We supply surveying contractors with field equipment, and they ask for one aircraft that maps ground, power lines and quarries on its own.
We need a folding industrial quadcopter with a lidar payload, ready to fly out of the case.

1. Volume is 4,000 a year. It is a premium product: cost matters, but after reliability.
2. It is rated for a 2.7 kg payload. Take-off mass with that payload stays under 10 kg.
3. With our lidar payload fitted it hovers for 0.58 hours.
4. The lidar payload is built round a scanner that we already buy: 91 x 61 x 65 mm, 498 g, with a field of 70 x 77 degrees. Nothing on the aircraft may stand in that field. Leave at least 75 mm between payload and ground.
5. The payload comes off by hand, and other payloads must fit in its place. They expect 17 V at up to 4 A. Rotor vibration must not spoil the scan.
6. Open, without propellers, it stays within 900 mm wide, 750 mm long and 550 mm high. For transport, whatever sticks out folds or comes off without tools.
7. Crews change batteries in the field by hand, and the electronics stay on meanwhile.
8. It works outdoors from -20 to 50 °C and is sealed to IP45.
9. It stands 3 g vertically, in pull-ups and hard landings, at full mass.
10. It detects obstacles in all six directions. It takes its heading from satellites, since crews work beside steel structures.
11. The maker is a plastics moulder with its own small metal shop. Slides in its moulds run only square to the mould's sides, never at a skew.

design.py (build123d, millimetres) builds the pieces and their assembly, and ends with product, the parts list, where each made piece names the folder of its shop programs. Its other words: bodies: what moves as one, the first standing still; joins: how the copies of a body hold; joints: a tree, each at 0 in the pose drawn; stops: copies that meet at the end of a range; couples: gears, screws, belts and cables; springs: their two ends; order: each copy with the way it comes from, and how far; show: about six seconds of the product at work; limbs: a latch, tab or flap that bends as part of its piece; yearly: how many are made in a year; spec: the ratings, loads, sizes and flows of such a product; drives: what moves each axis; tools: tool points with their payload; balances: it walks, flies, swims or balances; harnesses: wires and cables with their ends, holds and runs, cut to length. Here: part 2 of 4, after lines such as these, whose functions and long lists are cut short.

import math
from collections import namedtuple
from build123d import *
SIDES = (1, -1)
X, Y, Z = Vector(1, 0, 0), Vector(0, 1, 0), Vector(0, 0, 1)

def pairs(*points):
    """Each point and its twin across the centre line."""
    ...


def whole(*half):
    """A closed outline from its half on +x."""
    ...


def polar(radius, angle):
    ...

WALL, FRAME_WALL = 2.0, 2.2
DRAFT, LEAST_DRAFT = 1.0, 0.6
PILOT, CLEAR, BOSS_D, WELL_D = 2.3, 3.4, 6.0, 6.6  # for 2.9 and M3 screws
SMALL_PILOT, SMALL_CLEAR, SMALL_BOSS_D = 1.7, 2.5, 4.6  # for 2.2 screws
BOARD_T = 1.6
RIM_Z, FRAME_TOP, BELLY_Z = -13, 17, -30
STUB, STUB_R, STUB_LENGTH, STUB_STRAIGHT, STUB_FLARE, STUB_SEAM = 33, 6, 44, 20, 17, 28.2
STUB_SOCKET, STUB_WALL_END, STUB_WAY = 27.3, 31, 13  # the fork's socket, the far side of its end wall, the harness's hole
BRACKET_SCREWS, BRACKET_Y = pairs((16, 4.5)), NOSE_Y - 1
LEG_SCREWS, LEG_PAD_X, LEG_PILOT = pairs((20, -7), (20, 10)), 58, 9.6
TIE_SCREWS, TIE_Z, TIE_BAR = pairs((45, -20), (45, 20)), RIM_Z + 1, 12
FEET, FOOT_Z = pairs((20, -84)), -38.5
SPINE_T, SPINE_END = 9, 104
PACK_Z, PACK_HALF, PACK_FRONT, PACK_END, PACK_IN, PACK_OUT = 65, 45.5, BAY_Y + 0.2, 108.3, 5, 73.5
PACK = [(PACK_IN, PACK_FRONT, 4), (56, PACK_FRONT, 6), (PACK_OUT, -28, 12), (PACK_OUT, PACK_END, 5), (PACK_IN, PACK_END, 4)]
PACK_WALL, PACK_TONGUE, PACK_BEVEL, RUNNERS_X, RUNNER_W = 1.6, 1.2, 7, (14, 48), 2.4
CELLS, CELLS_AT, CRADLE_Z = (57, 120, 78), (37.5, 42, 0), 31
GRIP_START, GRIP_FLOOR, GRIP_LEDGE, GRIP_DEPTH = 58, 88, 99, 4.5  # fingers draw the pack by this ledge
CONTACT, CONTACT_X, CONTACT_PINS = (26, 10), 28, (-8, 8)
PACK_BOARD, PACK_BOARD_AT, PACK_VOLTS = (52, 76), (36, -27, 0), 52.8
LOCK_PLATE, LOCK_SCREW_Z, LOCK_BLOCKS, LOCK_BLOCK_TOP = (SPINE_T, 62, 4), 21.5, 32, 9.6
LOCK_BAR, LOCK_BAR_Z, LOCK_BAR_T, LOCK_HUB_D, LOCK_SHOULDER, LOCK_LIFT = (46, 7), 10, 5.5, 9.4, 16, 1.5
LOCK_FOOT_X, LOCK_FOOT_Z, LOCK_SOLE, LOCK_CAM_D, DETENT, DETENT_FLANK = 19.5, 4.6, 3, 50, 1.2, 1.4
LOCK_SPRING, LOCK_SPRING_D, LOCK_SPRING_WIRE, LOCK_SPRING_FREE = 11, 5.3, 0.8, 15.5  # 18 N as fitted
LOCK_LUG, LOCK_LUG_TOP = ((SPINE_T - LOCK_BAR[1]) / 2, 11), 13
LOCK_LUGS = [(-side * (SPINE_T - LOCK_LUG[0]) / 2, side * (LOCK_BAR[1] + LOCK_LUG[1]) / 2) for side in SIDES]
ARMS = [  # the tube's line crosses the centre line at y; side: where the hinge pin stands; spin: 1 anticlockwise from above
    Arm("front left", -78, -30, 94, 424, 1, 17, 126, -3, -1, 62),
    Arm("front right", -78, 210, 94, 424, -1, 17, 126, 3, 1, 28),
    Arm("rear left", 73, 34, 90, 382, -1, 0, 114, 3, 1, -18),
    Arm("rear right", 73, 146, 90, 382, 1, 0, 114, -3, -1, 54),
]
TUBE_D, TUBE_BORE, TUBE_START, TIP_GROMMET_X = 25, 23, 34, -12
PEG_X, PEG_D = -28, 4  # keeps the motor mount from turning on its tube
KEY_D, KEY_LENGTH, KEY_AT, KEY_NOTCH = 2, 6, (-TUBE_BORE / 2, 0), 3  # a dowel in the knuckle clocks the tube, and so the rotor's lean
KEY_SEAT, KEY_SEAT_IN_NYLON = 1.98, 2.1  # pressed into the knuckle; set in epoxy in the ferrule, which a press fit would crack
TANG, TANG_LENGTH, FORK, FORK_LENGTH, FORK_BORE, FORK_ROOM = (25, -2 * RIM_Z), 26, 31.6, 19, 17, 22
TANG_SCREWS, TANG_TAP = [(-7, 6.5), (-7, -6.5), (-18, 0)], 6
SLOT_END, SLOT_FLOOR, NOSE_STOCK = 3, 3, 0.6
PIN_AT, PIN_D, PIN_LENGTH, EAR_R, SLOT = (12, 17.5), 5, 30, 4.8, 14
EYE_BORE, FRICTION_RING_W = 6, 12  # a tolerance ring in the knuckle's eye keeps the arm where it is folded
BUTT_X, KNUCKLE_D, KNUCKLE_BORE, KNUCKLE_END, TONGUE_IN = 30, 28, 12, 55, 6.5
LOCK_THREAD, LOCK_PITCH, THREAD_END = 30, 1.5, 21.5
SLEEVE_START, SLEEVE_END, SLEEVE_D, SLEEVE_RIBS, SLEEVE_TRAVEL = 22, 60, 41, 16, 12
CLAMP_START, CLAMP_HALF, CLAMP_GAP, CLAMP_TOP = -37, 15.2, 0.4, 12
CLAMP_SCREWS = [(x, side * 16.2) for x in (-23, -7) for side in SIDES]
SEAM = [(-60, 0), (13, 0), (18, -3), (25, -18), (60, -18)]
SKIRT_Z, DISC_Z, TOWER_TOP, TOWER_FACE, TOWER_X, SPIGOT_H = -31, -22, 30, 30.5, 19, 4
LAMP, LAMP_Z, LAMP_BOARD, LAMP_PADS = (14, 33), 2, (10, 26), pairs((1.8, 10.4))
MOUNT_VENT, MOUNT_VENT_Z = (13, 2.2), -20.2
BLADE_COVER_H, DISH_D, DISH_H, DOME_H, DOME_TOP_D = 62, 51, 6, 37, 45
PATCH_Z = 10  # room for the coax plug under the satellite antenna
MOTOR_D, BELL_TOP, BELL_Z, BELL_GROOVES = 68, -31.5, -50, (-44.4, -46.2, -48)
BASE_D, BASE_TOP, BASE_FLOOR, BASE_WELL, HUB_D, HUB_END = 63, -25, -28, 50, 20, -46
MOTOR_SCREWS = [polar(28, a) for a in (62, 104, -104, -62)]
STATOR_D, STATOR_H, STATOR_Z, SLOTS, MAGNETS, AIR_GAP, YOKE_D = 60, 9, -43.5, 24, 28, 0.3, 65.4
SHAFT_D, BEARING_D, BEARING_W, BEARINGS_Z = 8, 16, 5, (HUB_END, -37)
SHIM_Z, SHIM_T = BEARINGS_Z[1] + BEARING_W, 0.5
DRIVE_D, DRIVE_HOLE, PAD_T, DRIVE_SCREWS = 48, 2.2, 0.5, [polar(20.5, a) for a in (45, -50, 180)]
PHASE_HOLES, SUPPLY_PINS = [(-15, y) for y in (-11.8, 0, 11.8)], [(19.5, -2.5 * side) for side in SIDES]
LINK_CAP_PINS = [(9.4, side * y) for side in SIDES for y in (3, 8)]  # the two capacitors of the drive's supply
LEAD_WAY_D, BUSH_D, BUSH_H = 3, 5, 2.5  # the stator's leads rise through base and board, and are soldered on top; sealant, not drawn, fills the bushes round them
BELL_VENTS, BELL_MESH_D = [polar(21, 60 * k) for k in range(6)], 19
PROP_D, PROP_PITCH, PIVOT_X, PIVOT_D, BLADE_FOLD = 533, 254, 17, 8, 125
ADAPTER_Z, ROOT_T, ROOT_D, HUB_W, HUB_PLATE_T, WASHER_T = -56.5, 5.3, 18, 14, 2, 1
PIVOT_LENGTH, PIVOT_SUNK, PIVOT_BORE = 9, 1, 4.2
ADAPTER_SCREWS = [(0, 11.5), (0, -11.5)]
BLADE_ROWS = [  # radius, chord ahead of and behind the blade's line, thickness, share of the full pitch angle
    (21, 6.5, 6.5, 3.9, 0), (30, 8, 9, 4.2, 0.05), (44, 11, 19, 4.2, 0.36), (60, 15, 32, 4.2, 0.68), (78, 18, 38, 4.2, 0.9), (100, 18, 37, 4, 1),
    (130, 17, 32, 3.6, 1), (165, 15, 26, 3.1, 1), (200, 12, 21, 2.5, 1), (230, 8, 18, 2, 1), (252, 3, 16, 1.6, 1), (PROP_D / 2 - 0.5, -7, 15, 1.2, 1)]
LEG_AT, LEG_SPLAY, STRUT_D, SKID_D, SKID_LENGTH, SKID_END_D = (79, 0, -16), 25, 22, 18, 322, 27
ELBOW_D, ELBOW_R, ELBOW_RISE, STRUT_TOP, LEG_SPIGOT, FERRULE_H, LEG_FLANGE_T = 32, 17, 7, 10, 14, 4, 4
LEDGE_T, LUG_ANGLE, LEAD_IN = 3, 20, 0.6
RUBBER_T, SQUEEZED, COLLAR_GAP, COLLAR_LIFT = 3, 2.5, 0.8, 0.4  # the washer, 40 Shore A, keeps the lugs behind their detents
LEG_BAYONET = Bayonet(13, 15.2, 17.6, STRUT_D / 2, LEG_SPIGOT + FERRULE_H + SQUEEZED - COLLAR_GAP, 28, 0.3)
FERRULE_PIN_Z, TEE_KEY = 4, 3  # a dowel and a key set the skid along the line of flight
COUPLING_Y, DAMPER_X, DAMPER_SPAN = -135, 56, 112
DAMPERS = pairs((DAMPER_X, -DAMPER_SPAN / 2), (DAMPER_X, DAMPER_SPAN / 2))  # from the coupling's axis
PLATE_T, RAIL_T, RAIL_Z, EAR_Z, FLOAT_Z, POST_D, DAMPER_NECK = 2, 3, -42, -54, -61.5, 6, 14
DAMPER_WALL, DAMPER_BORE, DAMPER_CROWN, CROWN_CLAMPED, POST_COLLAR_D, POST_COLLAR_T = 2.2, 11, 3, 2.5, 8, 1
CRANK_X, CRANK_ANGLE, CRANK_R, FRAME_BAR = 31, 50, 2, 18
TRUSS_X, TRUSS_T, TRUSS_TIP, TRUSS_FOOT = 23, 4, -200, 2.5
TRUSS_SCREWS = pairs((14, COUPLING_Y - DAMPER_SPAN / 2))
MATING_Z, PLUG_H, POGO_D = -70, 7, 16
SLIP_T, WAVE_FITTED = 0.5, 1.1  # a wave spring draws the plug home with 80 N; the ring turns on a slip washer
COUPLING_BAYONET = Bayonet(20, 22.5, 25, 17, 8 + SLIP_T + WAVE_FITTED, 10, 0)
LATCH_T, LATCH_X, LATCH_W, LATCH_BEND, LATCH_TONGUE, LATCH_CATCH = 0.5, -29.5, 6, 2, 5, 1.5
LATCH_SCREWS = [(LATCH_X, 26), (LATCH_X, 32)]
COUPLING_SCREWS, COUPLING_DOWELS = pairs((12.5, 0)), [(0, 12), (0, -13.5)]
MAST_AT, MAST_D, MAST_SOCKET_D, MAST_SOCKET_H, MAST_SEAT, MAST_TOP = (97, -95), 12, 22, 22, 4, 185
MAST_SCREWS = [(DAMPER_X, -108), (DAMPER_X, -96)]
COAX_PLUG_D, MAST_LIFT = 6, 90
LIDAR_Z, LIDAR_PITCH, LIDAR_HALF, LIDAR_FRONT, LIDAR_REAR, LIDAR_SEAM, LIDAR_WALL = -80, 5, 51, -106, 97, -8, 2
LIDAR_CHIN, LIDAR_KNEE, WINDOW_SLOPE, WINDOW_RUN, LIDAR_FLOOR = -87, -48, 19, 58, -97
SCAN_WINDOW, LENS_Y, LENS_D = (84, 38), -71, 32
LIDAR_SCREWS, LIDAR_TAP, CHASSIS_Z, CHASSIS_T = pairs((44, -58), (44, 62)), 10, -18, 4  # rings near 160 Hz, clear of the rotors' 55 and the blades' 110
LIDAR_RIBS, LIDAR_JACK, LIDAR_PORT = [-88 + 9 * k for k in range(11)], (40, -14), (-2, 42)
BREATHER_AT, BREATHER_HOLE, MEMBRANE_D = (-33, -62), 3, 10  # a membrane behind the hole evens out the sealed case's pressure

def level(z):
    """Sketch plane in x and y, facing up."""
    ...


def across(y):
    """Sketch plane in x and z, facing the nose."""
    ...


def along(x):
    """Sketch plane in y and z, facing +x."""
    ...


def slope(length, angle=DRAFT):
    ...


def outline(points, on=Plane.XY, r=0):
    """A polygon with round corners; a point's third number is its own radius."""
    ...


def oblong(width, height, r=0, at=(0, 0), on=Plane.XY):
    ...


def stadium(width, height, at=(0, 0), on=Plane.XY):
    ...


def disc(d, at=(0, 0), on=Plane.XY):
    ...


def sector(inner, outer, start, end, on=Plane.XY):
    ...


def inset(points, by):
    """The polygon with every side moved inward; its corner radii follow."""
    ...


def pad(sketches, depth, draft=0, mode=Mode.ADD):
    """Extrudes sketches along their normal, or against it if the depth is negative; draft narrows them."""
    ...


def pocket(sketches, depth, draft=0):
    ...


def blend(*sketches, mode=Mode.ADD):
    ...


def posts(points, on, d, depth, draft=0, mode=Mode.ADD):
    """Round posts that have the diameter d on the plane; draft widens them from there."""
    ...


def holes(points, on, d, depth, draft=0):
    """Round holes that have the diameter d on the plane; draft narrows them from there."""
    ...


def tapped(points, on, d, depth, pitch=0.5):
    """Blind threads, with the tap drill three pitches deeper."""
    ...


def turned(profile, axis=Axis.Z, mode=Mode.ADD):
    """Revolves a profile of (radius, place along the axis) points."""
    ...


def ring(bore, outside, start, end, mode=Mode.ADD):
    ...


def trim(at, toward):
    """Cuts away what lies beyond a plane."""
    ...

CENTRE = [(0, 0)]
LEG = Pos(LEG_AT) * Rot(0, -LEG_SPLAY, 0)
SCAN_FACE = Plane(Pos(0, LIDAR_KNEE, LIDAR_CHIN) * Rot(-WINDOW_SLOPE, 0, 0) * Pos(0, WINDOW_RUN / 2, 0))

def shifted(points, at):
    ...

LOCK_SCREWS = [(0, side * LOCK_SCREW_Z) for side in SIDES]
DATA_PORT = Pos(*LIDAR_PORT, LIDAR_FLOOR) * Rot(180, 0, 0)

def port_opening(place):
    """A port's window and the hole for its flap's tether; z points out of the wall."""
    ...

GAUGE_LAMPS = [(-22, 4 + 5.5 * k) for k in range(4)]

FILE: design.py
def battery_half(way):
    """The half of a pack's case above (1) or below (-1) its seam."""
    def plan(z, by, bevel=0):
        return outline(inset([(x - bevel * (x > PACK_IN), y, r) for x, y, r in PACK], by), level(way * z))

    def grip(z, by):
        floor = PACK_OUT - GRIP_DEPTH
        return outline(inset([(PACK_OUT + 0.6, GRIP_START, 1), (floor, GRIP_FLOOR, 20), (floor, GRIP_LEDGE, 1), (PACK_OUT + 9, GRIP_LEDGE, 1), (PACK_OUT + 9, GRIP_START, 1)], -by), level(way * z))

    def seam(by):
        return (plan(0, by) - grip(0, by)).face()

    shoulder, lean = PACK_HALF - PACK_BEVEL, slope(PACK_HALF, LEAST_DRAFT)
    with BuildPart() as case:
        blend(plan(0, 0), plan(shoulder, lean), plan(PACK_HALF - 1, lean + 0.2, PACK_BEVEL - 1), plan(PACK_HALF, lean + 1.2, PACK_BEVEL - 1))
        blend(*(oblong(2, 90 - z / 20, 0.5, (PACK_OUT - 0.5 - slope(z, 0.7), 31), level(way * z)) for z in (0, shoulder - 3)))  # side panel
        blend(grip(0, 0), grip(PACK_HALF, lean), mode=Mode.SUBTRACT)
        with BuildPart():  # the lock bar's foot climbs this cam, draws the pack home, and drops into the detent at the seam
            low, crest = SPINE_END + LOCK_FOOT_Z, LOCK_SOLE / 2 + DETENT_FLANK
            cam = [(PACK_END - 1, 0), (low, 0), (low, LOCK_SOLE / 2), (low + DETENT, crest), (low + DETENT - 0.02, crest + 1), (low - 0.1, 14), (low - 0.25, 26), (PACK_END - 1, 26)]
            pad(outline([(y, way * z) for y, z in cam], along(PACK_IN + 4.6)), LOCK_CAM_D)
            posts(CENTRE, across(PACK_END + 4), LOCK_CAM_D, 6, mode=Mode.INTERSECT)
        pad([stadium(RUNNER_W, 160, (x, 22), level(way * (PACK_HALF - 0.5))) for x in RUNNERS_X], way * (PACK_Z - FRAME_TOP - PACK_HALF + 0.3), DRAFT)
        with BuildPart(mode=Mode.SUBTRACT):
            blend(plan(0, PACK_WALL), plan(shoulder - 0.7, PACK_WALL + lean), plan(PACK_HALF - PACK_WALL, PACK_WALL + lean + 0.3, PACK_BEVEL - 0.8))
            blend(grip(0, PACK_WALL), grip(PACK_HALF, PACK_WALL + lean), mode=Mode.SUBTRACT)
            ribs = [oblong(10, 1, 0, (CELLS_AT[0] + side * (CELLS[0] / 2 + 5.4), y), level(way * CRADLE_Z)) for y in (-3, 25, 53) for side in SIDES]  # they touch only the stack's edges
            ribs += [oblong(1, 7, 0, (x, CELLS_AT[1] + end * (CELLS[1] / 2 + 3.9)), level(way * CRADLE_Z)) for x in (26, 42) for end in SIDES]
            pocket(ribs, way * 14, -LEAST_DRAFT)
            pocket([oblong(1.2, 8, 0, (x, PACK_BOARD_AT[1] - BOARD_T / 2), level(way * (PACK_BOARD[1] / 2 - 2))) for x in (18, 54)], way * 9, -DRAFT)
            pad(oblong(PACK_BOARD[0], BOARD_T + 0.1, 0, (PACK_BOARD_AT[0], PACK_BOARD_AT[1] - BOARD_T / 2)), way * PACK_BOARD[1] / 2)
        with BuildPart(mode=Mode.SUBTRACT if way > 0 else Mode.ADD):  # the weld's tongue on the bottom half, and its rebate in the top
            play = 0.05 * (way > 0)
            pad(seam(PACK_WALL / 2 - play), PACK_TONGUE + 2 * play)
            pocket(seam(PACK_WALL + 4 * play), 2 * PACK_TONGUE)
        pocket(outline(shifted(whole((CONTACT[0] / 2 + 0.2, -2 * way), (CONTACT[0] / 2 + 0.05, way * CONTACT[1] / 2)), (CONTACT_X, 0)), across(PACK_FRONT - 1)), -4)
        if way > 0:
            holes(GAUGE_LAMPS, along(PACK_OUT + 1), 2, -5)
    return case.part


def make_battery_top():
    return battery_half(1)


def make_battery_bottom():
    return battery_half(-1)


def make_lock_plate():
    width, length, thickness = LOCK_PLATE
    with BuildPart() as plate:
        pad(oblong(width, length, 1.5), thickness)
        pad(oblong(width, LOCK_BLOCKS), LOCK_BLOCK_TOP)
        pad([oblong(*LOCK_LUG, 0, at) for at in LOCK_LUGS], LOCK_LUG_TOP)  # the bar's stops
        holes(CENTRE, level(thickness), LOCK_HUB_D + 0.3, LOCK_LUG_TOP)
        holes(LOCK_SCREWS, Plane.XY, SMALL_CLEAR, thickness)
        holes(LOCK_SCREWS, level(BOARD_T), 5, thickness)
        holes(CENTRE, Plane.XY, 3, thickness)
    return plate.part


def make_lock_bar():
    seat, head = LOCK_PLATE[2], LOCK_PLATE[2] + LOCK_SHOULDER
    under, heel = level(LOCK_BAR_Z), LOCK_SOLE / 2 + DETENT_FLANK
    with BuildPart() as bar:
        pad(stadium(*LOCK_BAR, on=under), LOCK_BAR_T, LEAST_DRAFT)
        fillet(bar.edges().group_by(Axis.Z)[-1], 2)
        for end in (seat + 0.1, head - LOCK_LIFT):
            posts(CENTRE, under, LOCK_HUB_D, end - LOCK_BAR_Z, -LEAST_DRAFT)
        for at in pairs((LOCK_FOOT_X, 0)):
            blend(*(oblong(length, width, 0, at, level(z)) for z, length, width in
                    ((LOCK_FOOT_Z, 3, LOCK_SOLE), (LOCK_FOOT_Z + DETENT, 3.05, 2 * heel), (LOCK_BAR_Z, 3.2, 2 * heel + 0.15))))
        pocket([stadium(10, 2.8, at, under) for at in pairs((11.5, 0))], 3.3, DRAFT)
        holes(CENTRE, level(head - LOCK_SPRING), 4.2, -LOCK_SHOULDER, -LEAST_DRAFT)
        holes(CENTRE, level(head - LOCK_SPRING), LOCK_SPRING_D + LOCK_SPRING_WIRE + 0.4, LOCK_SPRING, -LEAST_DRAFT)
    return bar.part


# ---------------------------------------------------------------- arms

def fork_casting(cant):
    """The fork as cast; the die for its wax is parted at the hinge pin."""
    canted = Plane(Rot(cant, 0, 0))
    x, y = PIN_AT
    with BuildPart() as casting:
        for depth in (-x, FORK_LENGTH - x):
            pad(oblong(FORK, FORK, STUB_R, on=along(x)), depth, DRAFT)
        pad(oblong(TANG[0], TANG[1] + 1.8, 3, on=along(0)), -TANG_LENGTH, LEAST_DRAFT)
        posts(CENTRE, along(FORK_LENGTH), LOCK_THREAD + 1.1, BUTT_X + NOSE_STOCK - FORK_LENGTH, -DRAFT)
        with BuildPart():
            pad(oblong(2 * EAR_R, 20, EAR_R, (x, y + EAR_R - 10), canted.offset(-20)), 40)
            ridge = [(x + u, v * (PIN_LENGTH / 2 - slope(abs(u), LEAST_DRAFT))) for u, v in ((-6, -1), (0, -1), (6, -1), (6, 1), (0, 1), (-6, 1))]
            pad(outline(ridge, Plane(canted.location * across(9).location)), -20, mode=Mode.INTERSECT)
        holes(CENTRE, along(-TANG_LENGTH), FORK_BORE, TANG_LENGTH + SLOT_END + 1, DRAFT)
        holes(CENTRE, along(SLOT_END + 0.5), FORK_ROOM, BUTT_X, -DRAFT)
    return casting.part


FORK_NOSE = [(LOCK_THREAD / 2 - 1, BUTT_X), (LOCK_THREAD / 2, BUTT_X - 1), (LOCK_THREAD / 2, FORK_LENGTH + 0.2)]


def hinge_fork(cant):
    canted = Rot(cant, 0, 0)
    with BuildPart() as fork:
        add(fork_casting(cant))
        turned([(20, FORK_NOSE[-1][1]), (20, BUTT_X + 2), (0, BUTT_X + 2), (0, BUTT_X), *FORK_NOSE], Axis.X, Mode.SUBTRACT)
        for side in SIDES:
            pocket(oblong(40, 40, 0, (-20, 0), level(side * TANG[1] / 2)), side * 2)
            tapped(TANG_SCREWS, level(side * TANG[1] / 2), 3, -side * TANG_TAP)
        pocket(oblong(40, SLOT, 4.5, (SLOT_END + 20, 0), Plane(canted * across(SLOT_FLOOR).location)), -25)
        holes([PIN_AT], Plane(canted).offset(-20), PIN_D, 40)
    return fork.part


def make_left_fork():
    return hinge_fork(ARMS[0].cant)


def make_right_fork():
    return hinge_fork(-ARMS[1].cant)


def make_rear_fork():
    return hinge_fork(0)


def knuckle_casting():
    x, y = PIN_AT
    tongue = [(BUTT_X + 1, TONGUE_IN, 0), (BUTT_X + 1, 12.2, 0), (20.5, 12.2, 2), (x + 2.5, y + 2.5, 0), (x - 2.5, y - 2.5, 0), (x + 4, TONGUE_IN, 6)]
    with BuildPart() as casting:
        posts(CENTRE, along(BUTT_X), KNUCKLE_D, KNUCKLE_END - BUTT_X)
        for side in SIDES:
            pad(outline(tongue), side * (SLOT / 2 - 0.1), DRAFT)
            posts([PIN_AT], Plane.XY, 2 * EAR_R - 0.4, side * (SLOT / 2 - 0.1), -DRAFT)
        holes(CENTRE, along(KNUCKLE_END), TUBE_D - 0.4, TUBE_START - KNUCKLE_END, DRAFT)
        holes(CENTRE, along(BUTT_X), KNUCKLE_BORE, TUBE_START - BUTT_X, DRAFT)
    return casting.part


KNUCKLE_LEAD_IN = [(KNUCKLE_D / 2 - 0.4, KNUCKLE_END), (KNUCKLE_D / 2, KNUCKLE_END - 1.2)]


def make_knuckle():
    bore = TUBE_D / 2 + 0.1
    with BuildPart() as knuckle:
        add(knuckle_casting())
        turned([(0, TUBE_START), (bore, TUBE_START), (bore, KNUCKLE_END - 0.3), (bore + 0.3, KNUCKLE_END), (0, KNUCKLE_END)], Axis.X, Mode.SUBTRACT)
        turned([*KNUCKLE_LEAD_IN, (KNUCKLE_D, KNUCKLE_END)], Axis.X, Mode.SUBTRACT)
        holes([PIN_AT], level(-10), EYE_BORE, 20)
        holes([KEY_AT], along(BUTT_X), KEY_SEAT, TUBE_START - BUTT_X)
    return knuckle.part


# The sleeve is a union nut: it screws onto the fork's nose, and its shoulder presses the knuckle's butt against that nose.
# An O-ring in its thread relief drags on the knuckle, so that it cannot shake loose.
SLEEVE_BORE, SLEEVE_MOUTH, RELIEF_D, RELIEF_X, RELIEF_W = LOCK_THREAD - LOCK_PITCH, LOCK_THREAD + 0.6, LOCK_THREAD + 0.3, BUTT_X + 1, 3


def sleeve_moulding():
    barrel = SLEEVE_D / 2 - 1.8
    with BuildPart() as sleeve:
        turned([(SLEEVE_BORE / 2, SLEEVE_START), (SLEEVE_D / 2 + 1, SLEEVE_START), (SLEEVE_D / 2 + 0.9, SLEEVE_START + 2), (barrel, SLEEVE_START + 2.5),
                (barrel - 0.5, SLEEVE_END - 5, 2), (14.6, SLEEVE_END), (TUBE_D / 2 + 0.2, SLEEVE_END), (TUBE_D / 2 + 0.3, KNUCKLE_END),
                (SLEEVE_BORE / 2 - 0.35, KNUCKLE_END)], Axis.X)
        rib = blend(*(oblong(3, width, 0.5, (crest - 1.5, 0), along(x)) for x, width, crest in
                      ((SLEEVE_START + 1, 4.6, SLEEVE_D / 2), (SLEEVE_END - 10, 3.8, SLEEVE_D / 2 - 0.4), (SLEEVE_END - 6.5, 3, barrel - 0.7))), mode=Mode.PRIVATE)
        add([Rot(360 / SLEEVE_RIBS * (k + 0.5), 0, 0) * rib for k in range(SLEEVE_RIBS)])
    return sleeve.part


def make_lock_sleeve():
    with BuildPart() as sleeve:
        add(sleeve_moulding())
        holes(CENTRE, along(SLEEVE_START), SLEEVE_BORE, KNUCKLE_END - SLEEVE_START)
        holes(CENTRE, along(SLEEVE_START), LOCK_THREAD, RELIEF_X - SLEEVE_START)
        holes(CENTRE, along(RELIEF_X), RELIEF_D, RELIEF_W)  # thread relief
        holes(CENTRE, along(SLEEVE_START), SLEEVE_MOUTH, 2, 45)  # leads the thread in
    return sleeve.part


PIN_TAP = 7


def make_hinge_pin():
    r, half = PIN_D / 2 - 0.02, PIN_LENGTH / 2 - 0.05
    with BuildPart() as pin:
        turned([(0, -half), (r - 0.3, -half), (r, 0.3 - half), (r, half - 0.3), (r - 0.3, half), (0, half)])
        for side in SIDES:
            tapped(CENTRE, level(side * half), 3, -side * PIN_TAP)
    return pin.part


def grommet(bore):
    """A plug for a bore that closes round the arm's harness."""
    with BuildPart() as plug:
        turned([(2.3, 0), (bore / 2 + 0.45, 0), (bore / 2 + 0.3, 5), (bore / 2 - 1.5, 5), (bore / 2 - 1.7, 2), (3.9, 2), (3.7, 5), (2.3, 5)])
    return plug.part


def make_root_grommet():
    with BuildPart() as plug:
        add(grommet(FORK_BORE))
        posts(CENTRE, Plane.XY, 23, -1.5)  # squeezed between the tang and its socket's end
        holes(CENTRE, Plane.XY, STUB_WAY, -1.5, -DRAFT)
    return plug.part


def make_tip_grommet():
    return grommet(TUBE_BORE)


def tower_plan(z, by=0.0, back=None):
    """The lamp tower's section at a height, with its bevelled outer corners."""
    rise = z - DISC_Z
    face, half = TOWER_FACE - slope(rise), CLAMP_HALF + 0.5 - slope(rise, 1.2)
    back = 2 * TOWER_X - face if back is None else back
    return outline(inset([(back, -half, 3), (face - 6, -half, 3), (face, 6 - half, 3), (face, half - 6, 3), (face - 6, half, 3), (back, half, 3)], by), level(z))


def seam_side(way, gap=0.0):
    """All that lies above (1) or below (-1) the seam between a motor mount and its cap."""
    return outline([*((x, z + gap) for x, z in SEAM), (SEAM[-1][0], way * 90), (SEAM[0][0], way * 90)], across(60))


def make_motor_mount():
    r = MOTOR_D / 2
    with BuildPart() as mount:
        blend(tower_plan(DISC_Z - 1, back=-27), tower_plan(-14, back=-28), tower_plan(1, back=CLAMP_START + 3))
        turned([(0, CLAMP_START), (CLAMP_HALF - 1.2, CLAMP_START + 0.3), (CLAMP_HALF - 0.2, CLAMP_START + 1.5), (CLAMP_HALF - 0.2, -20), (0, -20)], Axis.X)
        boss = turned([(0, -9.9), (3.35, -9.9, 3), (3.55, 0), (0, 0)], mode=Mode.PRIVATE)
        add([Pos(*at) * boss for at in CLAMP_SCREWS])
        pad([Pos(x, 0) * outline(whole((3.4, -10, 3), (3.6, 0, 0)), across(y)) for x, y in CLAMP_SCREWS[::2]], 2 * CLAMP_SCREWS[0][1])
        pocket(seam_side(1), 120)
        turned([(0, SKIRT_Z), (r, SKIRT_Z), (r - 0.2, DISC_Z - 3.5, 2), (r - 3, DISC_Z - 0.3, 2), (0, DISC_Z + 0.7)])
        with BuildPart(mode=Mode.SUBTRACT):
            blend(tower_plan(BASE_TOP, 2.3, -27), tower_plan(1, 2.3, -26))
            posts(CENTRE, along(CLAMP_START), TUBE_D + 5, -CLAMP_START + 1.5, mode=Mode.SUBTRACT)
            turned([(0, SKIRT_Z), (BASE_D / 2 + 0.25, SKIRT_Z), (BASE_D / 2 + 0.1, BASE_TOP - 1), (BASE_D / 2 - 0.9, BASE_TOP), (BASE_WELL / 2, BASE_TOP), (BASE_WELL / 2 - 1, DISC_Z - 1.6), (0, DISC_Z - 1.2)])
        holes(CENTRE, along(CLAMP_START - 1), TUBE_D, -CLAMP_START + 1)
        holes(CENTRE, along(-1), TUBE_BORE - 2, 4)
        posts([(PEG_X, 0)], level(-TUBE_BORE / 2), PEG_D - 0.15, -2, DRAFT)
        holes(CLAMP_SCREWS, Plane.XY, PILOT, -8.2)
        holes(MOTOR_SCREWS, level(BASE_TOP), CLEAR, 5)
        pocket(stadium(*MOUNT_VENT, (0, MOUNT_VENT_Z), along(TOWER_FACE - 3)), 4)
        pocket([stadium(6.2, 20, (x, y + math.copysign(6.9, y)), level(BASE_TOP + 2)) for x, y in MOTOR_SCREWS], 3)
    return mount.part


def make_mount_cap():
    # The bead of silicone sealant that closes the clamp's gap is not drawn
    with BuildPart() as cap:
        blend(tower_plan(DISC_Z, back=-2), tower_plan(16, back=1), tower_plan(TOWER_TOP))
        turned([(0, CLAMP_START), (CLAMP_HALF - 1.2, CLAMP_START + 0.3), (CLAMP_HALF - 0.2, CLAMP_START + 1.5), (CLAMP_HALF - 0.2, 4), (0, 4)], Axis.X)
        posts(CLAMP_SCREWS, Plane.XY, 7.2, CLAMP_TOP + 2.5, -DRAFT)
        pad([oblong(6.4, 2 * y, 0, (x, 0)) for x, y in CLAMP_SCREWS[::2]], CLAMP_TOP + 2, DRAFT)
        blend(tower_plan(TOWER_TOP, 1.6), tower_plan(TOWER_TOP + SPIGOT_H, 1.8))
        pocket(seam_side(-1, CLAMP_GAP), 120)
        with BuildPart(mode=Mode.SUBTRACT):
            blend(tower_plan(DISC_Z, WALL, -2), tower_plan(15, WALL, 1), tower_plan(TOWER_TOP - 3, WALL), tower_plan(TOWER_TOP - 1, 3.1), tower_plan(TOWER_TOP + SPIGOT_H - 1.5, 3.2))
            pocket(oblong(18.4, 30, 0, on=level(15.5)), 14, -DRAFT)
        pocket(oblong(14.8, 21, 2, on=level(17.5)), 14, -DRAFT)  # the recess in the tower's back
        holes(CENTRE, along(CLAMP_START - 1), TUBE_D, -CLAMP_START + 6)
        holes(CLAMP_SCREWS, Plane.XY, CLEAR, CLAMP_TOP + 1, LEAST_DRAFT)
        holes(CLAMP_SCREWS, level(CLAMP_TOP), 7.4, 3)
        pocket(oblong(3, 14, 1, (TOWER_X, 0), level(TOWER_TOP + SPIGOT_H)), -2)
        pocket(oblong(LAMP[0] + 0.1, LAMP[1] + 0.1, 3, (0, LAMP_Z), along(TOWER_FACE - 3.5)), 5)
    return cap.part


LENS_DEPTH, LAMP_SEAT = 6, 1.6


def make_lamp_lens():
    with BuildPart() as lens:
        pad(oblong(*LAMP, 3), LENS_DEPTH, DRAFT)
        fillet(lens.edges().group_by(Axis.Z)[-1], 1.5)
        dome = turned([(0, LENS_DEPTH - 0.5), (4.6, LENS_DEPTH - 0.5), (2.6, LENS_DEPTH + 0.7, 4), (0, LENS_DEPTH + 0.7)], mode=Mode.PRIVATE)
        add([Pos(0, 4.7 * side) * dome for side in SIDES])
        pocket(oblong(LAMP[0] - 2.8, LAMP_BOARD[1] - 2, 1.6), LENS_DEPTH - 1.4, DRAFT)
        pocket(oblong(LAMP_BOARD[0] + 0.2, LAMP_BOARD[1] + 0.2, 2), LAMP_SEAT)
    return lens.part

def make_antenna_cover():
    def section(z, by):
        return Pos(-TOWER_X, 0, -TOWER_TOP) * tower_plan(TOWER_TOP + z, by)

    with BuildPart() as cover:
        blend(section(0, 0), section(SPIGOT_H, 0.2), section(10, 1), section(BLADE_COVER_H - 1, 1.3), section(BLADE_COVER_H, 2))
        blend(section(0, 1.5), section(SPIGOT_H, 1.7), section(10, 2.4), section(BLADE_COVER_H - 1.5, 2.7), mode=Mode.SUBTRACT)
    return cover.part


def make_antenna_dish():
    r = DISH_D / 2
    with BuildPart() as dish:
        turned([(0, 0), (r - 2, 0), (r, 2), (r - 1.7, 2), (r - 1.8, DISH_H - 1), (r - 3.2, DISH_H - 1), (r - 3.3, 1.8), (0, 1.8)])
        blend(*(Pos(-TOWER_X, 0, -TOWER_TOP) * tower_plan(TOWER_TOP + z, by) for z, by in ((1, 0), (PATCH_Z, 0.2))))
        blend(*(Pos(-TOWER_X, 0, -TOWER_TOP) * tower_plan(TOWER_TOP + z, by) for z, by in ((0, 1.5), (PATCH_Z, 1.9))), mode=Mode.SUBTRACT)
    return dish.part


def make_antenna_dome():
    r, top = DISH_D / 2, DOME_TOP_D / 2
    with BuildPart() as dome:
        turned([(r - 1.6, 0), (r, 0), (top, DOME_H, 3), (0, DOME_H), (0, DOME_H - 1.6), (top - 1.5, DOME_H - 1.6, 1.5), (r - 1.7, 3.2)])
    return dome.part


# ---------------------------------------------------------------- motors and propellers

def base_profile():
    seat, r = BEARING_D / 2 - 0.007, BASE_D / 2  # seats N7
    return [(seat + 0.3, HUB_END), (HUB_D / 2 - 0.5, HUB_END), (HUB_D / 2 - 0.02, HUB_END + 0.5), (HUB_D / 2 - 0.02, STATOR_Z + STATOR_H), (HUB_D / 2 + 1.5, STATOR_Z + STATOR_H),
            (HUB_D / 2 + 1.5, SKIRT_Z + 0.5), (r, SKIRT_Z + 0.5), (r, BASE_TOP - 1), (r - 1, BASE_TOP), (BASE_WELL / 2, BASE_TOP), (BASE_WELL / 2, BASE_FLOOR),
            (seat + 0.3, BASE_FLOOR), (seat, BASE_FLOOR - 0.3), (seat, BEARINGS_Z[1]), (seat - 1, BEARINGS_Z[1]), (seat - 1, HUB_END + BEARING_W),
            (seat, HUB_END + BEARING_W), (seat, HUB_END + 0.3)]


def make_motor_base():
    with BuildPart() as base:
        turned(base_profile())
        holes(MOTOR_SCREWS, level(BASE_TOP), 3, -6)
        holes(DRIVE_SCREWS, level(BASE_FLOOR), 2, -3)
        holes(PHASE_HOLES, level(BASE_FLOOR), BUSH_D, -3)
        holes(SUPPLY_PINS, level(BASE_FLOOR), 4.2, -1.8)  # room for the solder joints
        holes(LINK_CAP_PINS, level(BASE_FLOOR), 2.8, -1.8)
    return base.part


BELL_BOSS, BELL_HUB_D, BELL_HUB_END = HUB_END - 0.6, 14, BELL_Z - 4


def bell_profile():
    r, bore, hub = MOTOR_D / 2, SHAFT_D / 2, BELL_HUB_D / 2 - 0.03
    return [(hub, BELL_Z), (r - 0.8, BELL_Z), (r, BELL_Z + 0.8), (r, BELL_TOP), (YOKE_D / 2 + 0.3, BELL_TOP), (YOKE_D / 2 + 0.02, BELL_TOP - 0.3), (YOKE_D / 2 + 0.02, STATOR_Z - 0.5),
            (r - 2.4, STATOR_Z - 0.5), (r - 2.4, BELL_BOSS), (bore, BELL_BOSS), (bore, BELL_HUB_END), (hub - 0.4, BELL_HUB_END), (hub, BELL_HUB_END + 0.4)]


def make_motor_bell():
    with BuildPart() as bell:
        turned(bell_profile())
        for z in BELL_GROOVES:
            ring(MOTOR_D - 1.2, MOTOR_D + 1, z - 0.8, z, Mode.SUBTRACT)
        holes(BELL_VENTS, level(BELL_Z), 16, 4)
        holes(ADAPTER_SCREWS, level(BELL_Z), 3, 4)
    return bell.part


SHAFT_END, SHAFT_TOP = BELL_HUB_END - 0.4, BASE_FLOOR - 1
CLIP_Z, CLIP_BORE, CLIP_T = SHIM_Z + SHIM_T, 7.6, 0.8  # groove for DIN 471 8 x 0.8


def shaft_profile():
    """A collar takes the lift from the bell to the lower bearing; the end below it is pressed into the bell."""
    tight, slip = SHAFT_D / 2 + 0.015, SHAFT_D / 2  # the journal is ground to h5
    return [(0, SHAFT_TOP), (slip - 0.4, SHAFT_TOP), (slip, SHAFT_TOP - 0.4), (slip, HUB_END), (5.2, HUB_END), (5.2, BELL_BOSS), (tight, BELL_BOSS),
            (tight, SHAFT_END + 0.4), (tight - 0.4, SHAFT_END), (0, SHAFT_END)]


def make_motor_shaft():
    with BuildPart() as shaft:
        turned(shaft_profile())
        ring(CLIP_BORE, SHAFT_D + 1, CLIP_Z - 0.1, CLIP_Z + CLIP_T, Mode.SUBTRACT)
    return shaft.part


ADAPTER_D, ADAPTER_SEAT = 32, BELL_Z - 2.6


def adapter_casting():
    with BuildPart() as adapter:
        pad(stadium(2 * PIVOT_X + HUB_W, HUB_W, on=level(ADAPTER_Z)), BELL_Z - ADAPTER_Z, 2)
        posts(CENTRE, level(ADAPTER_Z), ADAPTER_D, BELL_Z - ADAPTER_Z, -2)
    return adapter.part


def make_propeller_adapter():
    with BuildPart() as adapter:
        add(adapter_casting())
        holes(CENTRE, level(ADAPTER_Z), BELL_HUB_D, 8)
        holes(pairs((PIVOT_X, 0)), level(ADAPTER_Z), 4, 8)
        holes(pairs((PIVOT_X, 0)), level(ADAPTER_Z), PIVOT_D, PIVOT_SUNK)
        holes(ADAPTER_SCREWS, level(ADAPTER_Z), CLEAR, 8)
        holes(ADAPTER_SCREWS, level(ADAPTER_SEAT), 6, -5)
    return adapter.part


def make_hub_plate():
    with BuildPart() as plate:
        pad(stadium(2 * PIVOT_X + HUB_W, HUB_W), HUB_PLATE_T)
        holes(pairs((PIVOT_X, 0)) + CENTRE, Plane.XY, PIVOT_BORE, HUB_PLATE_T)
    return plate.part


def make_pivot_sleeve():
    return washer(PIVOT_BORE, PIVOT_D - 0.04, PIVOT_LENGTH)


def blade_plane(row, spin):
    """The plane of a blade's section, with x toward the leading edge and y toward the suction side."""
    radius, *_, share = row
    angle = share * math.atan(PROP_PITCH / (2 * math.pi * radius))
    return Plane((radius - PIVOT_X, 0, 0), x_dir=(0, spin * math.cos(angle), math.sin(angle)), z_dir=(spin, 0, 0))


def blade(spin):
    """A blade for a rotor that turns anticlockwise (1) or clockwise (-1); its origin is its pivot."""
    land, fullness = 0.45, [(0.04, 0.5), (0.14, 0.85), (0.32, 1), (0.55, 0.84), (0.8, 0.44)]
    sections = []
    for row in BLADE_ROWS:
        _, ahead, behind, thickness, share = row
        skins = []
        for way in SIDES:
            rise = (thickness - 2 * land) * (0.5 + way * 0.35 * share)
            skins.append([(ahead, way * land), *((ahead - u * (ahead + behind), way * (land + v * rise)) for u, v in fullness), (-behind, way * land)])
        top, under = skins
        knots = [0, *(math.sqrt(u) for u, _ in fullness), 1]
        edges = [Edge.make_spline([Vector(p) for p in top], parameters=knots), Edge.make_line(top[-1], under[-1]),
                 Edge.make_spline([Vector(p) for p in under], parameters=knots), Edge.make_line(under[0], top[0])]
        sections.append(blade_plane(row, spin).location * Face(Wire(edges)))
    with BuildPart() as wing:
        loft(sections)
        turned([(0, -ROOT_T / 2), (ROOT_D / 2, -ROOT_T / 2), (ROOT_D / 2, ROOT_T / 2), (0, ROOT_T / 2)])
        holes(CENTRE, level(-ROOT_T), PIVOT_D + 0.2, 2 * ROOT_T)
    return wing.part


def make_ccw_blade():
    return blade(1)


def make_cw_blade():
    return blade(-1)


# ---------------------------------------------------------------- legs

def bayonet_lugs(size, on, height):
    pad([sector(size.spigot - 1, size.lug - 0.3, turn - LUG_ANGLE, turn + LUG_ANGLE, on) for turn in (0, 180)], height)


def bayonet_windows(size, length):
    """The openings behind a bayonet ring's ledges, through which the mould forms them, their lead-in ramps and detents."""
    grown, run = slope(length), slope(size.lug, 6)
    with BuildPart(mode=Mode.PRIVATE) as window:
        blend(*(sector(size.spigot + 0.15 - g, size.lug + 0.25 + g, -LUG_ANGLE - size.lead - 1 - 4 * g, LUG_ANGLE + 4 * g, level(z))
                for z, g in ((1 - LEDGE_T, 0), (-LEDGE_T - length, grown))))
        ramp = [(-5.5, LEAD_IN), (-0.8, -size.crest), (0.1, -size.crest), (0.6, 0)] if size.crest else [(-run, LEAD_IN), (run, 0)]
        ledge = [(u, z - LEDGE_T) for u, z in ((-9, LEAD_IN), *ramp, (30, 0), (30, LEDGE_T), (-9, LEDGE_T))]
        pocket(outline(ledge, Plane(Rot(0, 0, -LUG_ANGLE - 3) * along(0).location)), 30)
    return [Rot(0, 0, turn) * window.part.solid() for turn in (0, 180)]


def bayonet_room(size, length):
    """Hollows a ring from its mouth at z = 0: two ledges catch the lugs, and two blocks end the quarter turn."""
    with BuildPart() as room:
        posts(CENTRE, Plane.XY, 2 * size.lug + 0.4, -size.depth, -LEAST_DRAFT)
        grown = slope(size.depth)
        for turn in (0, 180):
            pocket(sector(size.spigot + 0.35, size.outside, turn - LUG_ANGLE - size.lead, turn + LUG_ANGLE + 5), -LEDGE_T - size.crest)
            blend(*(sector(size.spigot + 0.45 - g, size.outside, turn + LUG_ANGLE - 2, turn + 90 - LUG_ANGLE - 0.3 + 4 * g, level(z))
                    for z, g in ((0, 0), (-size.depth, grown))), mode=Mode.SUBTRACT)
        posts(CENTRE, level(-size.depth), 2 * size.neck + 0.3, -length, DRAFT)
        add(bayonet_windows(size, length))
    return room.part


COLLAR_H = 31


def make_leg_collar():
    size = LEG_BAYONET
    with BuildPart() as collar:
        turned([(0, 0), (size.outside, 0), (size.outside - 0.3, -size.depth - 2.4, 2.5), (size.spigot - 0.2, -size.depth - 2.6), (size.spigot - 0.5, -COLLAR_H), (0, -COLLAR_H)])
        blend(*(stadium(thick, span, on=level(z)) for z, thick, span in ((0, 3.6, 36), (-12, 3.3, 36.5), (-COLLAR_H + 1, 2.6, 30))))
        blend(*(stadium(thick, span, on=level(z)) for z, thick, span in ((-11, 3.2, 56), (-25, 2.7, 54), (-28, 2.5, 48))))  # wings
        add(bayonet_room(size, COLLAR_H), mode=Mode.SUBTRACT)
    return collar.part


def leg_plane(plane):
    """A plane of the airframe, seen from the leg."""
    return Plane(LEG.inverse() * plane.location)


ELBOW_CORING = [  # half sections
    (11.5, [(5, 12.3), (5.4, 13.6), (4.5, 15), (2.5, 16.5)]), (5, [(9.4, 12.2), (11, 17), (8.7, 22), (5, 27)]),
    (-3, [(9.6, 12), (13, 17), (12.8, 24), (6, 31.5)]), (-22, [(10, 11.7), (13.4, 17), (13.3, 26), (6.5, 33.5)])]


def leg_socket_moulding():
    size = LEG_BAYONET
    with BuildPart() as socket:
        turned([(0, -LEG_SPIGOT), (size.spigot - 0.5, -LEG_SPIGOT), (size.spigot, 0.5 - LEG_SPIGOT), (size.spigot, -0.3), (ELBOW_D / 2, 0), (ELBOW_D / 2, ELBOW_RISE), (0, ELBOW_RISE)])
        revolve(disc(ELBOW_D, on=level(ELBOW_RISE)), Axis((-ELBOW_R, 0, ELBOW_RISE), -Y), 90 - LEG_SPLAY)
        flange = [(y, LEG_FLANGE_T - slope(abs(y) - LEG_SCREWS[0][0], LEAST_DRAFT), low, high) for y, low, high in
                  ((-26, -9, 12), (-23, -12, 15), (-8, -16.2, 16.5), (0, -16.5, 16.8), (8, -16.2, 16.5), (23, -12, 15), (26, -9, 12))]
        blend(*(oblong(t, high - low, 0, (LEG_PAD_X + t / 2, (low + high) / 2), leg_plane(across(y))) for y, t, low, high in flange))
        bayonet_lugs(size, level(-COLLAR_GAP - LEDGE_T), -3.5)
        holes(CENTRE, level(STRUT_TOP), STRUT_D + 0.1, -STRUT_TOP - LEG_SPIGOT, -0.5)
        pocket(oblong(6.2, 30, on=level(-LEG_SPIGOT)), 5.2)  # keyways
        blend(*(outline(whole(*half), along(x), 0.8) for x, half in ELBOW_CORING), mode=Mode.SUBTRACT)
    return socket.part


def make_leg_socket():
    with BuildPart() as socket:
        add(leg_socket_moulding())
        holes(LEG_SCREWS, leg_plane(along(LEG_PAD_X)), CLEAR, LEG_FLANGE_T + 1)
    return socket.part


def make_leg_tie():
    """Closes the frame's open section between the legs, whose splay would spread it."""
    x, y = TIE_SCREWS[2]
    half = TIE_BAR / 2
    with BuildPart() as tie:
        pad(outline(whole((x - half, -half), (x - half, -y - 4), (x + half, -y - 4), (x + half, y + 4), (x - half, y + 4), (x - half, half)), r=3), PLATE_T)
        holes(TIE_SCREWS, Plane.XY, CLEAR, PLATE_T)
    return tie.part


def ferrule_moulding():
    with BuildPart() as ferrule:
        posts(CENTRE, Plane.XY, 2 * LEG_BAYONET.spigot, FERRULE_H + 5, -LEAST_DRAFT)
        pocket([oblong(20, 30, 0, at, level(FERRULE_H)) for at in pairs((13, 0))], 6, -DRAFT)
        holes(CENTRE, Plane.XY, STRUT_D + 0.3, FERRULE_H + 5, LEAST_DRAFT)
    return ferrule.part


def make_strut_ferrule():
    with BuildPart() as ferrule:
        add(ferrule_moulding())
        holes([(0, FERRULE_PIN_Z)], across(-LEG_BAYONET.spigot), KEY_SEAT_IN_NYLON, -4)
    return ferrule.part


TEE_HALF, TEE_TOP, STRUT_FOOT = 19, 35, 12


def make_skid_tee():
    with BuildPart() as tee:
        turned([(0, -TEE_HALF), (SKID_D / 2 + 2, -TEE_HALF), (SKID_D / 2 + 3.4, 0, 60), (SKID_D / 2 + 2, TEE_HALF), (0, TEE_HALF)], Axis.X)
        turned([(0, 0), (10.5, 0), (STRUT_D / 2 + 2.3, STRUT_FOOT - 1, 10), (STRUT_D / 2 + 2, TEE_TOP), (0, TEE_TOP)])
        for side in SIDES:
            holes(CENTRE, along(0), SKID_D + 0.1, side * TEE_HALF, -0.5)
        holes(CENTRE, level(STRUT_FOOT), STRUT_D + 0.1, TEE_TOP, -0.5)
        pad([oblong(1.4, TEE_KEY - 0.1, 0, at, level(STRUT_FOOT - 0.2)) for at in pairs((STRUT_D / 2 - 0.2, 0))], TEE_KEY)
        with BuildPart(mode=Mode.SUBTRACT):  # coring beside the skid
            posts(CENTRE, level(STRUT_FOOT), STRUT_D - 2, -5.5, -2)
            holes(CENTRE, along(-TEE_HALF), SKID_D + 3.4, 2 * TEE_HALF)
    return tee.part


def make_skid_end():
    r = SKID_END_D / 2
    with BuildPart() as end:
        turned([(0, 4.5), (r, 3.5, 4), (r, -10), (r - 1, -10.5), (r - 1, -11.5), (r, -12), (r - 0.5, -18, 2.5), (SKID_D / 2 + 0.05, -19), (SKID_D / 2 + 0.05, 0), (0, 0)])
    return end.part


def washer(bore, outside, thickness):
    with BuildPart() as flat:
        ring(bore, outside, 0, thickness)
    return flat.part


COLLAR_WASHER = (STRUT_D + 0.2, 2 * LEG_BAYONET.spigot - 0.4)


def make_collar_washer():
    return washer(*COLLAR_WASHER, RUBBER_T)


# ---------------------------------------------------------------- payload mount and mast

TRUSS_WINDOWS = [[(-195, -35), (-195, -31.5), (-174, -24), (-184, -35)], [(-178, -35), (-166, -21), (-147, -14), (-147, -17), (-164, -35)],
                 [(-158, -35), (-146, -22), (-146, -35)]]
BACK_WINDOW = whole((TRUSS_X - 4, FOOT_Z + 5), (TRUSS_X - 4, -8), (13, 0))


def make_payload_bracket():
    top, back = BRACKET_SCREWS[0][1] + 4.5, BRACKET_Y - 3
    with BuildPart() as bracket:
        pad([oblong(TRUSS_T, BRACKET_Y - TRUSS_TIP + 4, 1, (x, (BRACKET_Y + TRUSS_TIP) / 2 + 2), level(FOOT_Z)) for x, _ in pairs((TRUSS_X, 0))], 34, LEAST_DRAFT)
        trim((0, back, -7), (0, -21, 60))
        pocket([outline(window, along(-30), 0.8) for window in TRUSS_WINDOWS], 60)
        with BuildPart():
            pad(outline(whole((TRUSS_X + 2.4, FOOT_Z, 0), (TRUSS_X + 2, -6, 3), (19.5, top, 4)), across(BRACKET_Y)), 4)
            trim((0, back, BRACKET_SCREWS[0][1]), (0, -1, slope(1, LEAST_DRAFT)))
            pocket(outline(BACK_WINDOW, across(BRACKET_Y), 2), 4)
        pad(oblong(2 * TRUSS_X, 12, 0, (0, TRUSS_SCREWS[0][1]), level(FOOT_Z)), TRUSS_FOOT)
        posts(TRUSS_SCREWS, level(FOOT_Z + 8.5), BOSS_D, -8, DRAFT)
        trim((0, BRACKET_Y, 0), Y)
        holes(TRUSS_SCREWS, level(FOOT_Z), PILOT, 9, LEAST_DRAFT)
        holes(BRACKET_SCREWS, across(BRACKET_Y), CLEAR, 4)
    return bracket.part


def crank_section():
    """The damper frame's sheet seen from the nose: level in the middle, cranked down to the ears."""
    run, shift = (FOOT_Z - EAR_Z) / math.tan(math.radians(CRANK_ANGLE)), slope(PLATE_T, CRANK_ANGLE / 2)
    return whole((CRANK_X, FOOT_Z, CRANK_R + PLATE_T), (CRANK_X + run, EAR_Z, CRANK_R), (80, EAR_Z, 0), (80, EAR_Z - PLATE_T, 0),
                 (CRANK_X + run - shift, EAR_Z - PLATE_T, CRANK_R + PLATE_T), (CRANK_X - shift, FOOT_Z - PLATE_T, CRANK_R))


def damper_frame_plan(ear_x):
    """The frame's outline and holes, with its dampers' eyes at ear_x."""
    half, near, far = FRAME_BAR / 2, (DAMPER_SPAN - FRAME_BAR) / 2, (DAMPER_SPAN + FRAME_BAR) / 2
    plan = outline(whole((ear_x + half, -far, half), (ear_x + half, -near, half), (25, -near, 2), (25, near, 2), (ear_x + half, near, half), (ear_x + half, far, half)))
    openings = [oblong(34, 2 * near - 4, 5), *(disc(DAMPER_NECK, (math.copysign(ear_x, x), y)) for x, y in DAMPERS)]
    openings += [disc(CLEAR, (x, y - COUPLING_Y)) for x, y in TRUSS_SCREWS + FEET]
    return (plan - openings).face()


def make_damper_frame():
    with BuildPart() as frame:
        pad(outline(crank_section(), across(80)), 160)
        pad(Pos(0, 0, EAR_Z - 5) * damper_frame_plan(DAMPER_X), 30, mode=Mode.INTERSECT)
    return frame.part


def make_damper():
    """A bell of 40 Shore A. Its crown is clamped on the post and its neck is buttoned into the frame, so it works both ways."""
    height, neck = RAIL_Z - EAR_Z, DAMPER_NECK / 2
    bore, crown = DAMPER_BORE / 2, height - DAMPER_CROWN
    with BuildPart() as damper:
        turned([(POST_D / 2, height), (5.5, height), (9.5, 4, 2), (9.5, 0), (neck, 0), (neck, -PLATE_T), (neck + 1.3, -PLATE_T), (neck, -PLATE_T - 2), (bore, -PLATE_T - 2),
                (bore, 1.2), (9.5 - DAMPER_WALL, 1.5, 0.8), (9.5 - DAMPER_WALL, 3.6, 1), (4.7, crown), (POST_D / 2, crown)])
    return damper.part


def make_damper_rail():
    with BuildPart() as rail:
        pad(stadium(9, DAMPER_SPAN + 9), RAIL_T)
        holes([(0, y) for _, y in DAMPERS[::2]] + [(0, y - COUPLING_Y) for _, y in MAST_SCREWS], Plane.XY, CLEAR, RAIL_T)
    return rail.part


POST_TAP, POST_COLLAR_Z = 7, RAIL_Z - FLOAT_Z - CROWN_CLAMPED


def make_hanger_post():
    with BuildPart() as post:
        posts(CENTRE, Plane.XY, POST_D, RAIL_Z - FLOAT_Z)
        posts(CENTRE, level(POST_COLLAR_Z), POST_COLLAR_D, -POST_COLLAR_T)
        tapped(CENTRE, Plane.XY, 3, POST_TAP)
        tapped(CENTRE, level(RAIL_Z - FLOAT_Z), 3, -POST_TAP)
    return post.part


def floating_frame_blank():
    with BuildPart() as frame:
        posts(CENTRE, Plane.XY, 44, RAIL_T)
        for x, y in DAMPERS[:2]:
            pad(stadium(2 * math.hypot(x, y) + 14, 14, on=Plane(Rot(0, 0, math.degrees(math.atan2(y, x))))), RAIL_T)
        holes(DAMPERS + COUPLING_SCREWS, Plane.XY, CLEAR, RAIL_T)
        holes(CENTRE, Plane.XY, POGO_D - 1, RAIL_T)
    return frame.part


def make_floating_frame():
    with BuildPart() as frame:
        add(floating_frame_blank())
        holes(LATCH_SCREWS, Plane.XY, 2, RAIL_T)
    return frame.part


COUPLING_H, DOWEL_MOUTH = FLOAT_Z - RAIL_T - MATING_Z, 5.6


def coupling_profile():
    size = COUPLING_BAYONET
    return [(POGO_D / 2, COUPLING_H), (size.neck - 0.4, COUPLING_H), (size.neck, COUPLING_H - 0.4), (size.neck, 2), (size.spigot, 2), (size.spigot, 0), (POGO_D / 2, 0)]


def make_coupling_body():
    with BuildPart() as body:
        turned(coupling_profile())
        holes(COUPLING_SCREWS, Plane.XY, 3, COUPLING_H)
        holes(COUPLING_DOWELS, Plane.XY, 3.2, COUPLING_H)
        holes(COUPLING_DOWELS, Plane.XY, DOWEL_MOUTH, 2, 45)
    return body.part


RING_H = 11.3


def make_coupling_ring():
    size = COUPLING_BAYONET
    with BuildPart() as lock:
        posts(CENTRE, Plane.XY, 2 * size.outside, -RING_H, -DRAFT)
        posts([polar(size.outside - 0.4, 15 * k + 7.5) for k in range(24)], Plane.XY, 2.2, 1 - RING_H, -DRAFT)  # grip ribs
        add(bayonet_room(size, RING_H), mode=Mode.SUBTRACT)
        holes(CENTRE, Plane.XY, 2 * size.spigot + 3.4, -2, 45)  # the mouth gathers the plug and its lugs
        for turn in (90, 270):
            blend(*(sector(size.spigot - 1, size.lug + wide, turn - LUG_ANGLE - 4 * wide, turn + LUG_ANGLE + 20, level(z)) for z, wide in ((0, 1.3), (-1.5, 0))), mode=Mode.SUBTRACT)
        pocket(oblong(6, LATCH_TONGUE + 0.5, 0, (-size.outside, 0), level(-RING_H)), LATCH_CATCH + 0.3)
    return lock.part


COUPLING_WASHER = (2 * COUPLING_BAYONET.neck + 0.2, 2 * COUPLING_BAYONET.spigot - 0.4)


def make_coupling_washer():
    return washer(*COUPLING_WASHER, SLIP_T)


LATCH_EDGE = LATCH_X + LATCH_W / 2
LATCH_KNEE, LATCH_TIP = LATCH_EDGE + 0.5, MATING_Z - 2 * LEDGE_T + RING_H - LATCH_CATCH - FLOAT_Z


def latch_plan(tongue_end):
    """The leaf with its thumb tab, and its tongue as far as given."""
    back, root, half = LATCH_X - LATCH_W / 2, LATCH_SCREWS[1][1] + 3, LATCH_TONGUE / 2
    plan = outline([(LATCH_EDGE, root, 1), (back, root, 1), (back, 5, 2), (back - 10, 5, 3), (back - 10, -6, 3), (LATCH_EDGE, -6, 1),
                    (LATCH_EDGE, -half, 0.4), (tongue_end, -half, 0), (tongue_end, half, 0), (LATCH_EDGE, half, 0.4)])
    return (plan - [disc(2.2, at) for at in LATCH_SCREWS]).face()


def make_ring_latch():
    """A leaf on the floating frame. Its tongue drops into the shut ring's notch, and a thumb lifts it with 4 N."""
    with BuildPart() as latch:
        pad(latch_plan(LATCH_KNEE), LATCH_T)
        near, far = LATCH_KNEE + LATCH_BEND, LATCH_KNEE + LATCH_BEND + LATCH_T
        pad(outline([(LATCH_EDGE, 0, 0), (near, 0, LATCH_BEND), (near, LATCH_TIP, 0), (far, LATCH_TIP, 0), (far, LATCH_T, LATCH_BEND + LATCH_T), (LATCH_EDGE, LATCH_T, 0)],
                    across(LATCH_TONGUE / 2)), LATCH_TONGUE)
    return latch.part


PLUG_SEAT, DOWEL_SEAT = -3.5, 2.98


def make_coupling_plug():
    with BuildPart() as plug:
        ring(POGO_D, 2 * COUPLING_BAYONET.spigot, -PLUG_H, 0)
        bayonet_lugs(COUPLING_BAYONET, Plane.XY, -LEDGE_T)
        holes(COUPLING_SCREWS, Plane.XY, CLEAR, -PLUG_H)
        holes(COUPLING_SCREWS, Plane.XY, 6, PLUG_SEAT)
        holes(COUPLING_DOWELS, Plane.XY, DOWEL_SEAT, -PLUG_H)
    return plug.part


def make_mast_bracket():
    (x, near), (_, far) = MAST_SCREWS
    with BuildPart() as bracket:
        pad(outline([(x - 4.5, near - 5), (x + 6, near - 5), (MAST_AT[0], MAST_AT[1] - 7), (MAST_AT[0], MAST_AT[1] + 7), (x - 4.5, far + 5)], r=2), -RAIL_T)
        posts([MAST_AT], Plane.XY, MAST_SOCKET_D, -RAIL_T)
        holes([MAST_AT], Plane.XY, 12.5, -RAIL_T)
        holes(MAST_SCREWS, Plane.XY, 3, -RAIL_T)
    return bracket.part


MAST_STUB = -11


def mast_socket_profile():
    r, bore = MAST_SOCKET_D / 2, MAST_D / 2
    return [(COAX_PLUG_D / 2, MAST_STUB), (5.3, MAST_STUB), (6, MAST_STUB + 0.7), (6, -2), (5.2, -2), (5.2, 0), (r, 0), (r, MAST_SOCKET_H - 4), (r - 3, MAST_SOCKET_H),
            (bore + 0.6, MAST_SOCKET_H), (bore, MAST_SOCKET_H - 1.5), (bore, MAST_SEAT), (COAX_PLUG_D / 2, MAST_SEAT)]


def make_mast_socket():
    with BuildPart() as socket:
        turned(mast_socket_profile())
    return socket.part


FOOT_H, FOOT_SPIGOT, FOOT_GROOVE_Z = 20, 14, 10


def mast_foot_profile():
    r, spigot, top = MAST_D / 2 - 0.03, MAST_D / 2 - 1.08, FOOT_H + FOOT_SPIGOT
    return [(COAX_PLUG_D / 2, top), (spigot - 0.5, top), (spigot, top - 0.5), (spigot, FOOT_H), (r, FOOT_H), (r, 0), (COAX_PLUG_D / 2, 0)]


def make_mast_foot():
    with BuildPart() as foot:
        turned(mast_foot_profile())
        ring(9.5, 13, FOOT_GROOVE_Z - 1, FOOT_GROOVE_Z + 1, Mode.SUBTRACT)
    return foot.part


# ---------------------------------------------------------------- lidar

LIDAR_PLAN = whole((LIDAR_HALF, LIDAR_FRONT, 10), (LIDAR_HALF, LIDAR_REAR, 10))


def lidar_hull(by):
    """The case's outside, or the room that lies so far inside it."""
    def plan(z, half, front, rear):
        return outline(inset(whole((half, front, 10), (half, rear, 10)), by), level(z))

    run, drop = polar(WINDOW_RUN, WINDOW_SLOPE)
    keel = [(-130, 20), (-130, LIDAR_CHIN), (LIDAR_KNEE, LIDAR_CHIN, 20), (LIDAR_KNEE + run + 3, LIDAR_CHIN - drop - slope(3, WINDOW_SLOPE), 5),
            (LIDAR_KNEE + run + 12, LIDAR_FLOOR, 3), (130, LIDAR_FLOOR), (130, 20)]
    with BuildPart() as hull:
        blend(plan(LIDAR_SEAM, LIDAR_HALF, LIDAR_FRONT, LIDAR_REAR), plan(-110, LIDAR_HALF - 2, LIDAR_FRONT + 4, LIDAR_REAR - 13))
        pad(outline(inset(keel, by), along(-60)), 120, mode=Mode.INTERSECT)
        for side in SIDES:  # facets under the front corners
            way = Vector(side * 0.53, -0.28, -0.8).normalized()
            trim(Vector(side * 21, LIDAR_FRONT + 3, LIDAR_CHIN) - way * by, way)
    return hull.part


def lidar_case_casting():
    with BuildPart() as case:
        add(lidar_hull(0))
        for side in SIDES:
            rib = blend(*(oblong(2, width, 0.6, (side * (LIDAR_HALF - lean), 0), level(z)) for z, width, lean in ((LIDAR_SEAM, 5.6, 0.3), (-68, 4, 1.7))), mode=Mode.PRIVATE)
            add([Pos(0, y, 0) * rib for y in LIDAR_RIBS])
            blend(*(oblong(2, length, 0.6, (side * (LIDAR_HALF - lean), 50), level(z)) for z, length, lean in ((LIDAR_SEAM, 80, 0.1), (-27, 78, 0.5))))  # service panel
        posts([(0, LENS_Y)], level(LIDAR_CHIN - 2), LENS_D + 8, 3, 20)
        posts([BREATHER_AT], level(LIDAR_CHIN - 1), 16, 2, 20)  # breather boss
        posts([(22, 40)], level(LIDAR_FLOOR - 0.8), 12, 1.5, 20)
        posts(pairs((LENS_D / 2 + 5, LENS_Y)), level(LIDAR_CHIN - 1.6), 6, 2.5, 20)
        pad(oblong(SCAN_WINDOW[0] + 11, SCAN_WINDOW[1] + 11, 13, on=SCAN_FACE.offset(0.5)), -1.3, 35)  # the window's bezel
        with BuildPart(mode=Mode.SUBTRACT):
            add(lidar_hull(LIDAR_WALL))
            pocket([stadium(16, 6, (x + math.copysign(5, x), y), level(CHASSIS_Z)) for x, y in LIDAR_SCREWS], -85, -LEAST_DRAFT)
        holes([(0, LENS_Y)], level(LIDAR_CHIN + LIDAR_WALL), LENS_D, -4, -20)
        holes([BREATHER_AT], level(LIDAR_CHIN + LIDAR_WALL), BREATHER_HOLE, -4, -8)
        extrude(oblong(*SCAN_WINDOW, 9, on=SCAN_FACE.offset(2)), amount=4, dir=-Z, mode=Mode.SUBTRACT)
        holes([(x, 66) for x in (-12, -4, 4, 12)], level(LIDAR_FLOOR), 3, 0.5, 20)
        port_opening(DATA_PORT)
    return case.part


def make_lidar_case():
    with BuildPart() as case:
        add(lidar_case_casting())
        tapped(LIDAR_SCREWS, level(CHASSIS_Z), 3, -LIDAR_TAP)
    return case.part
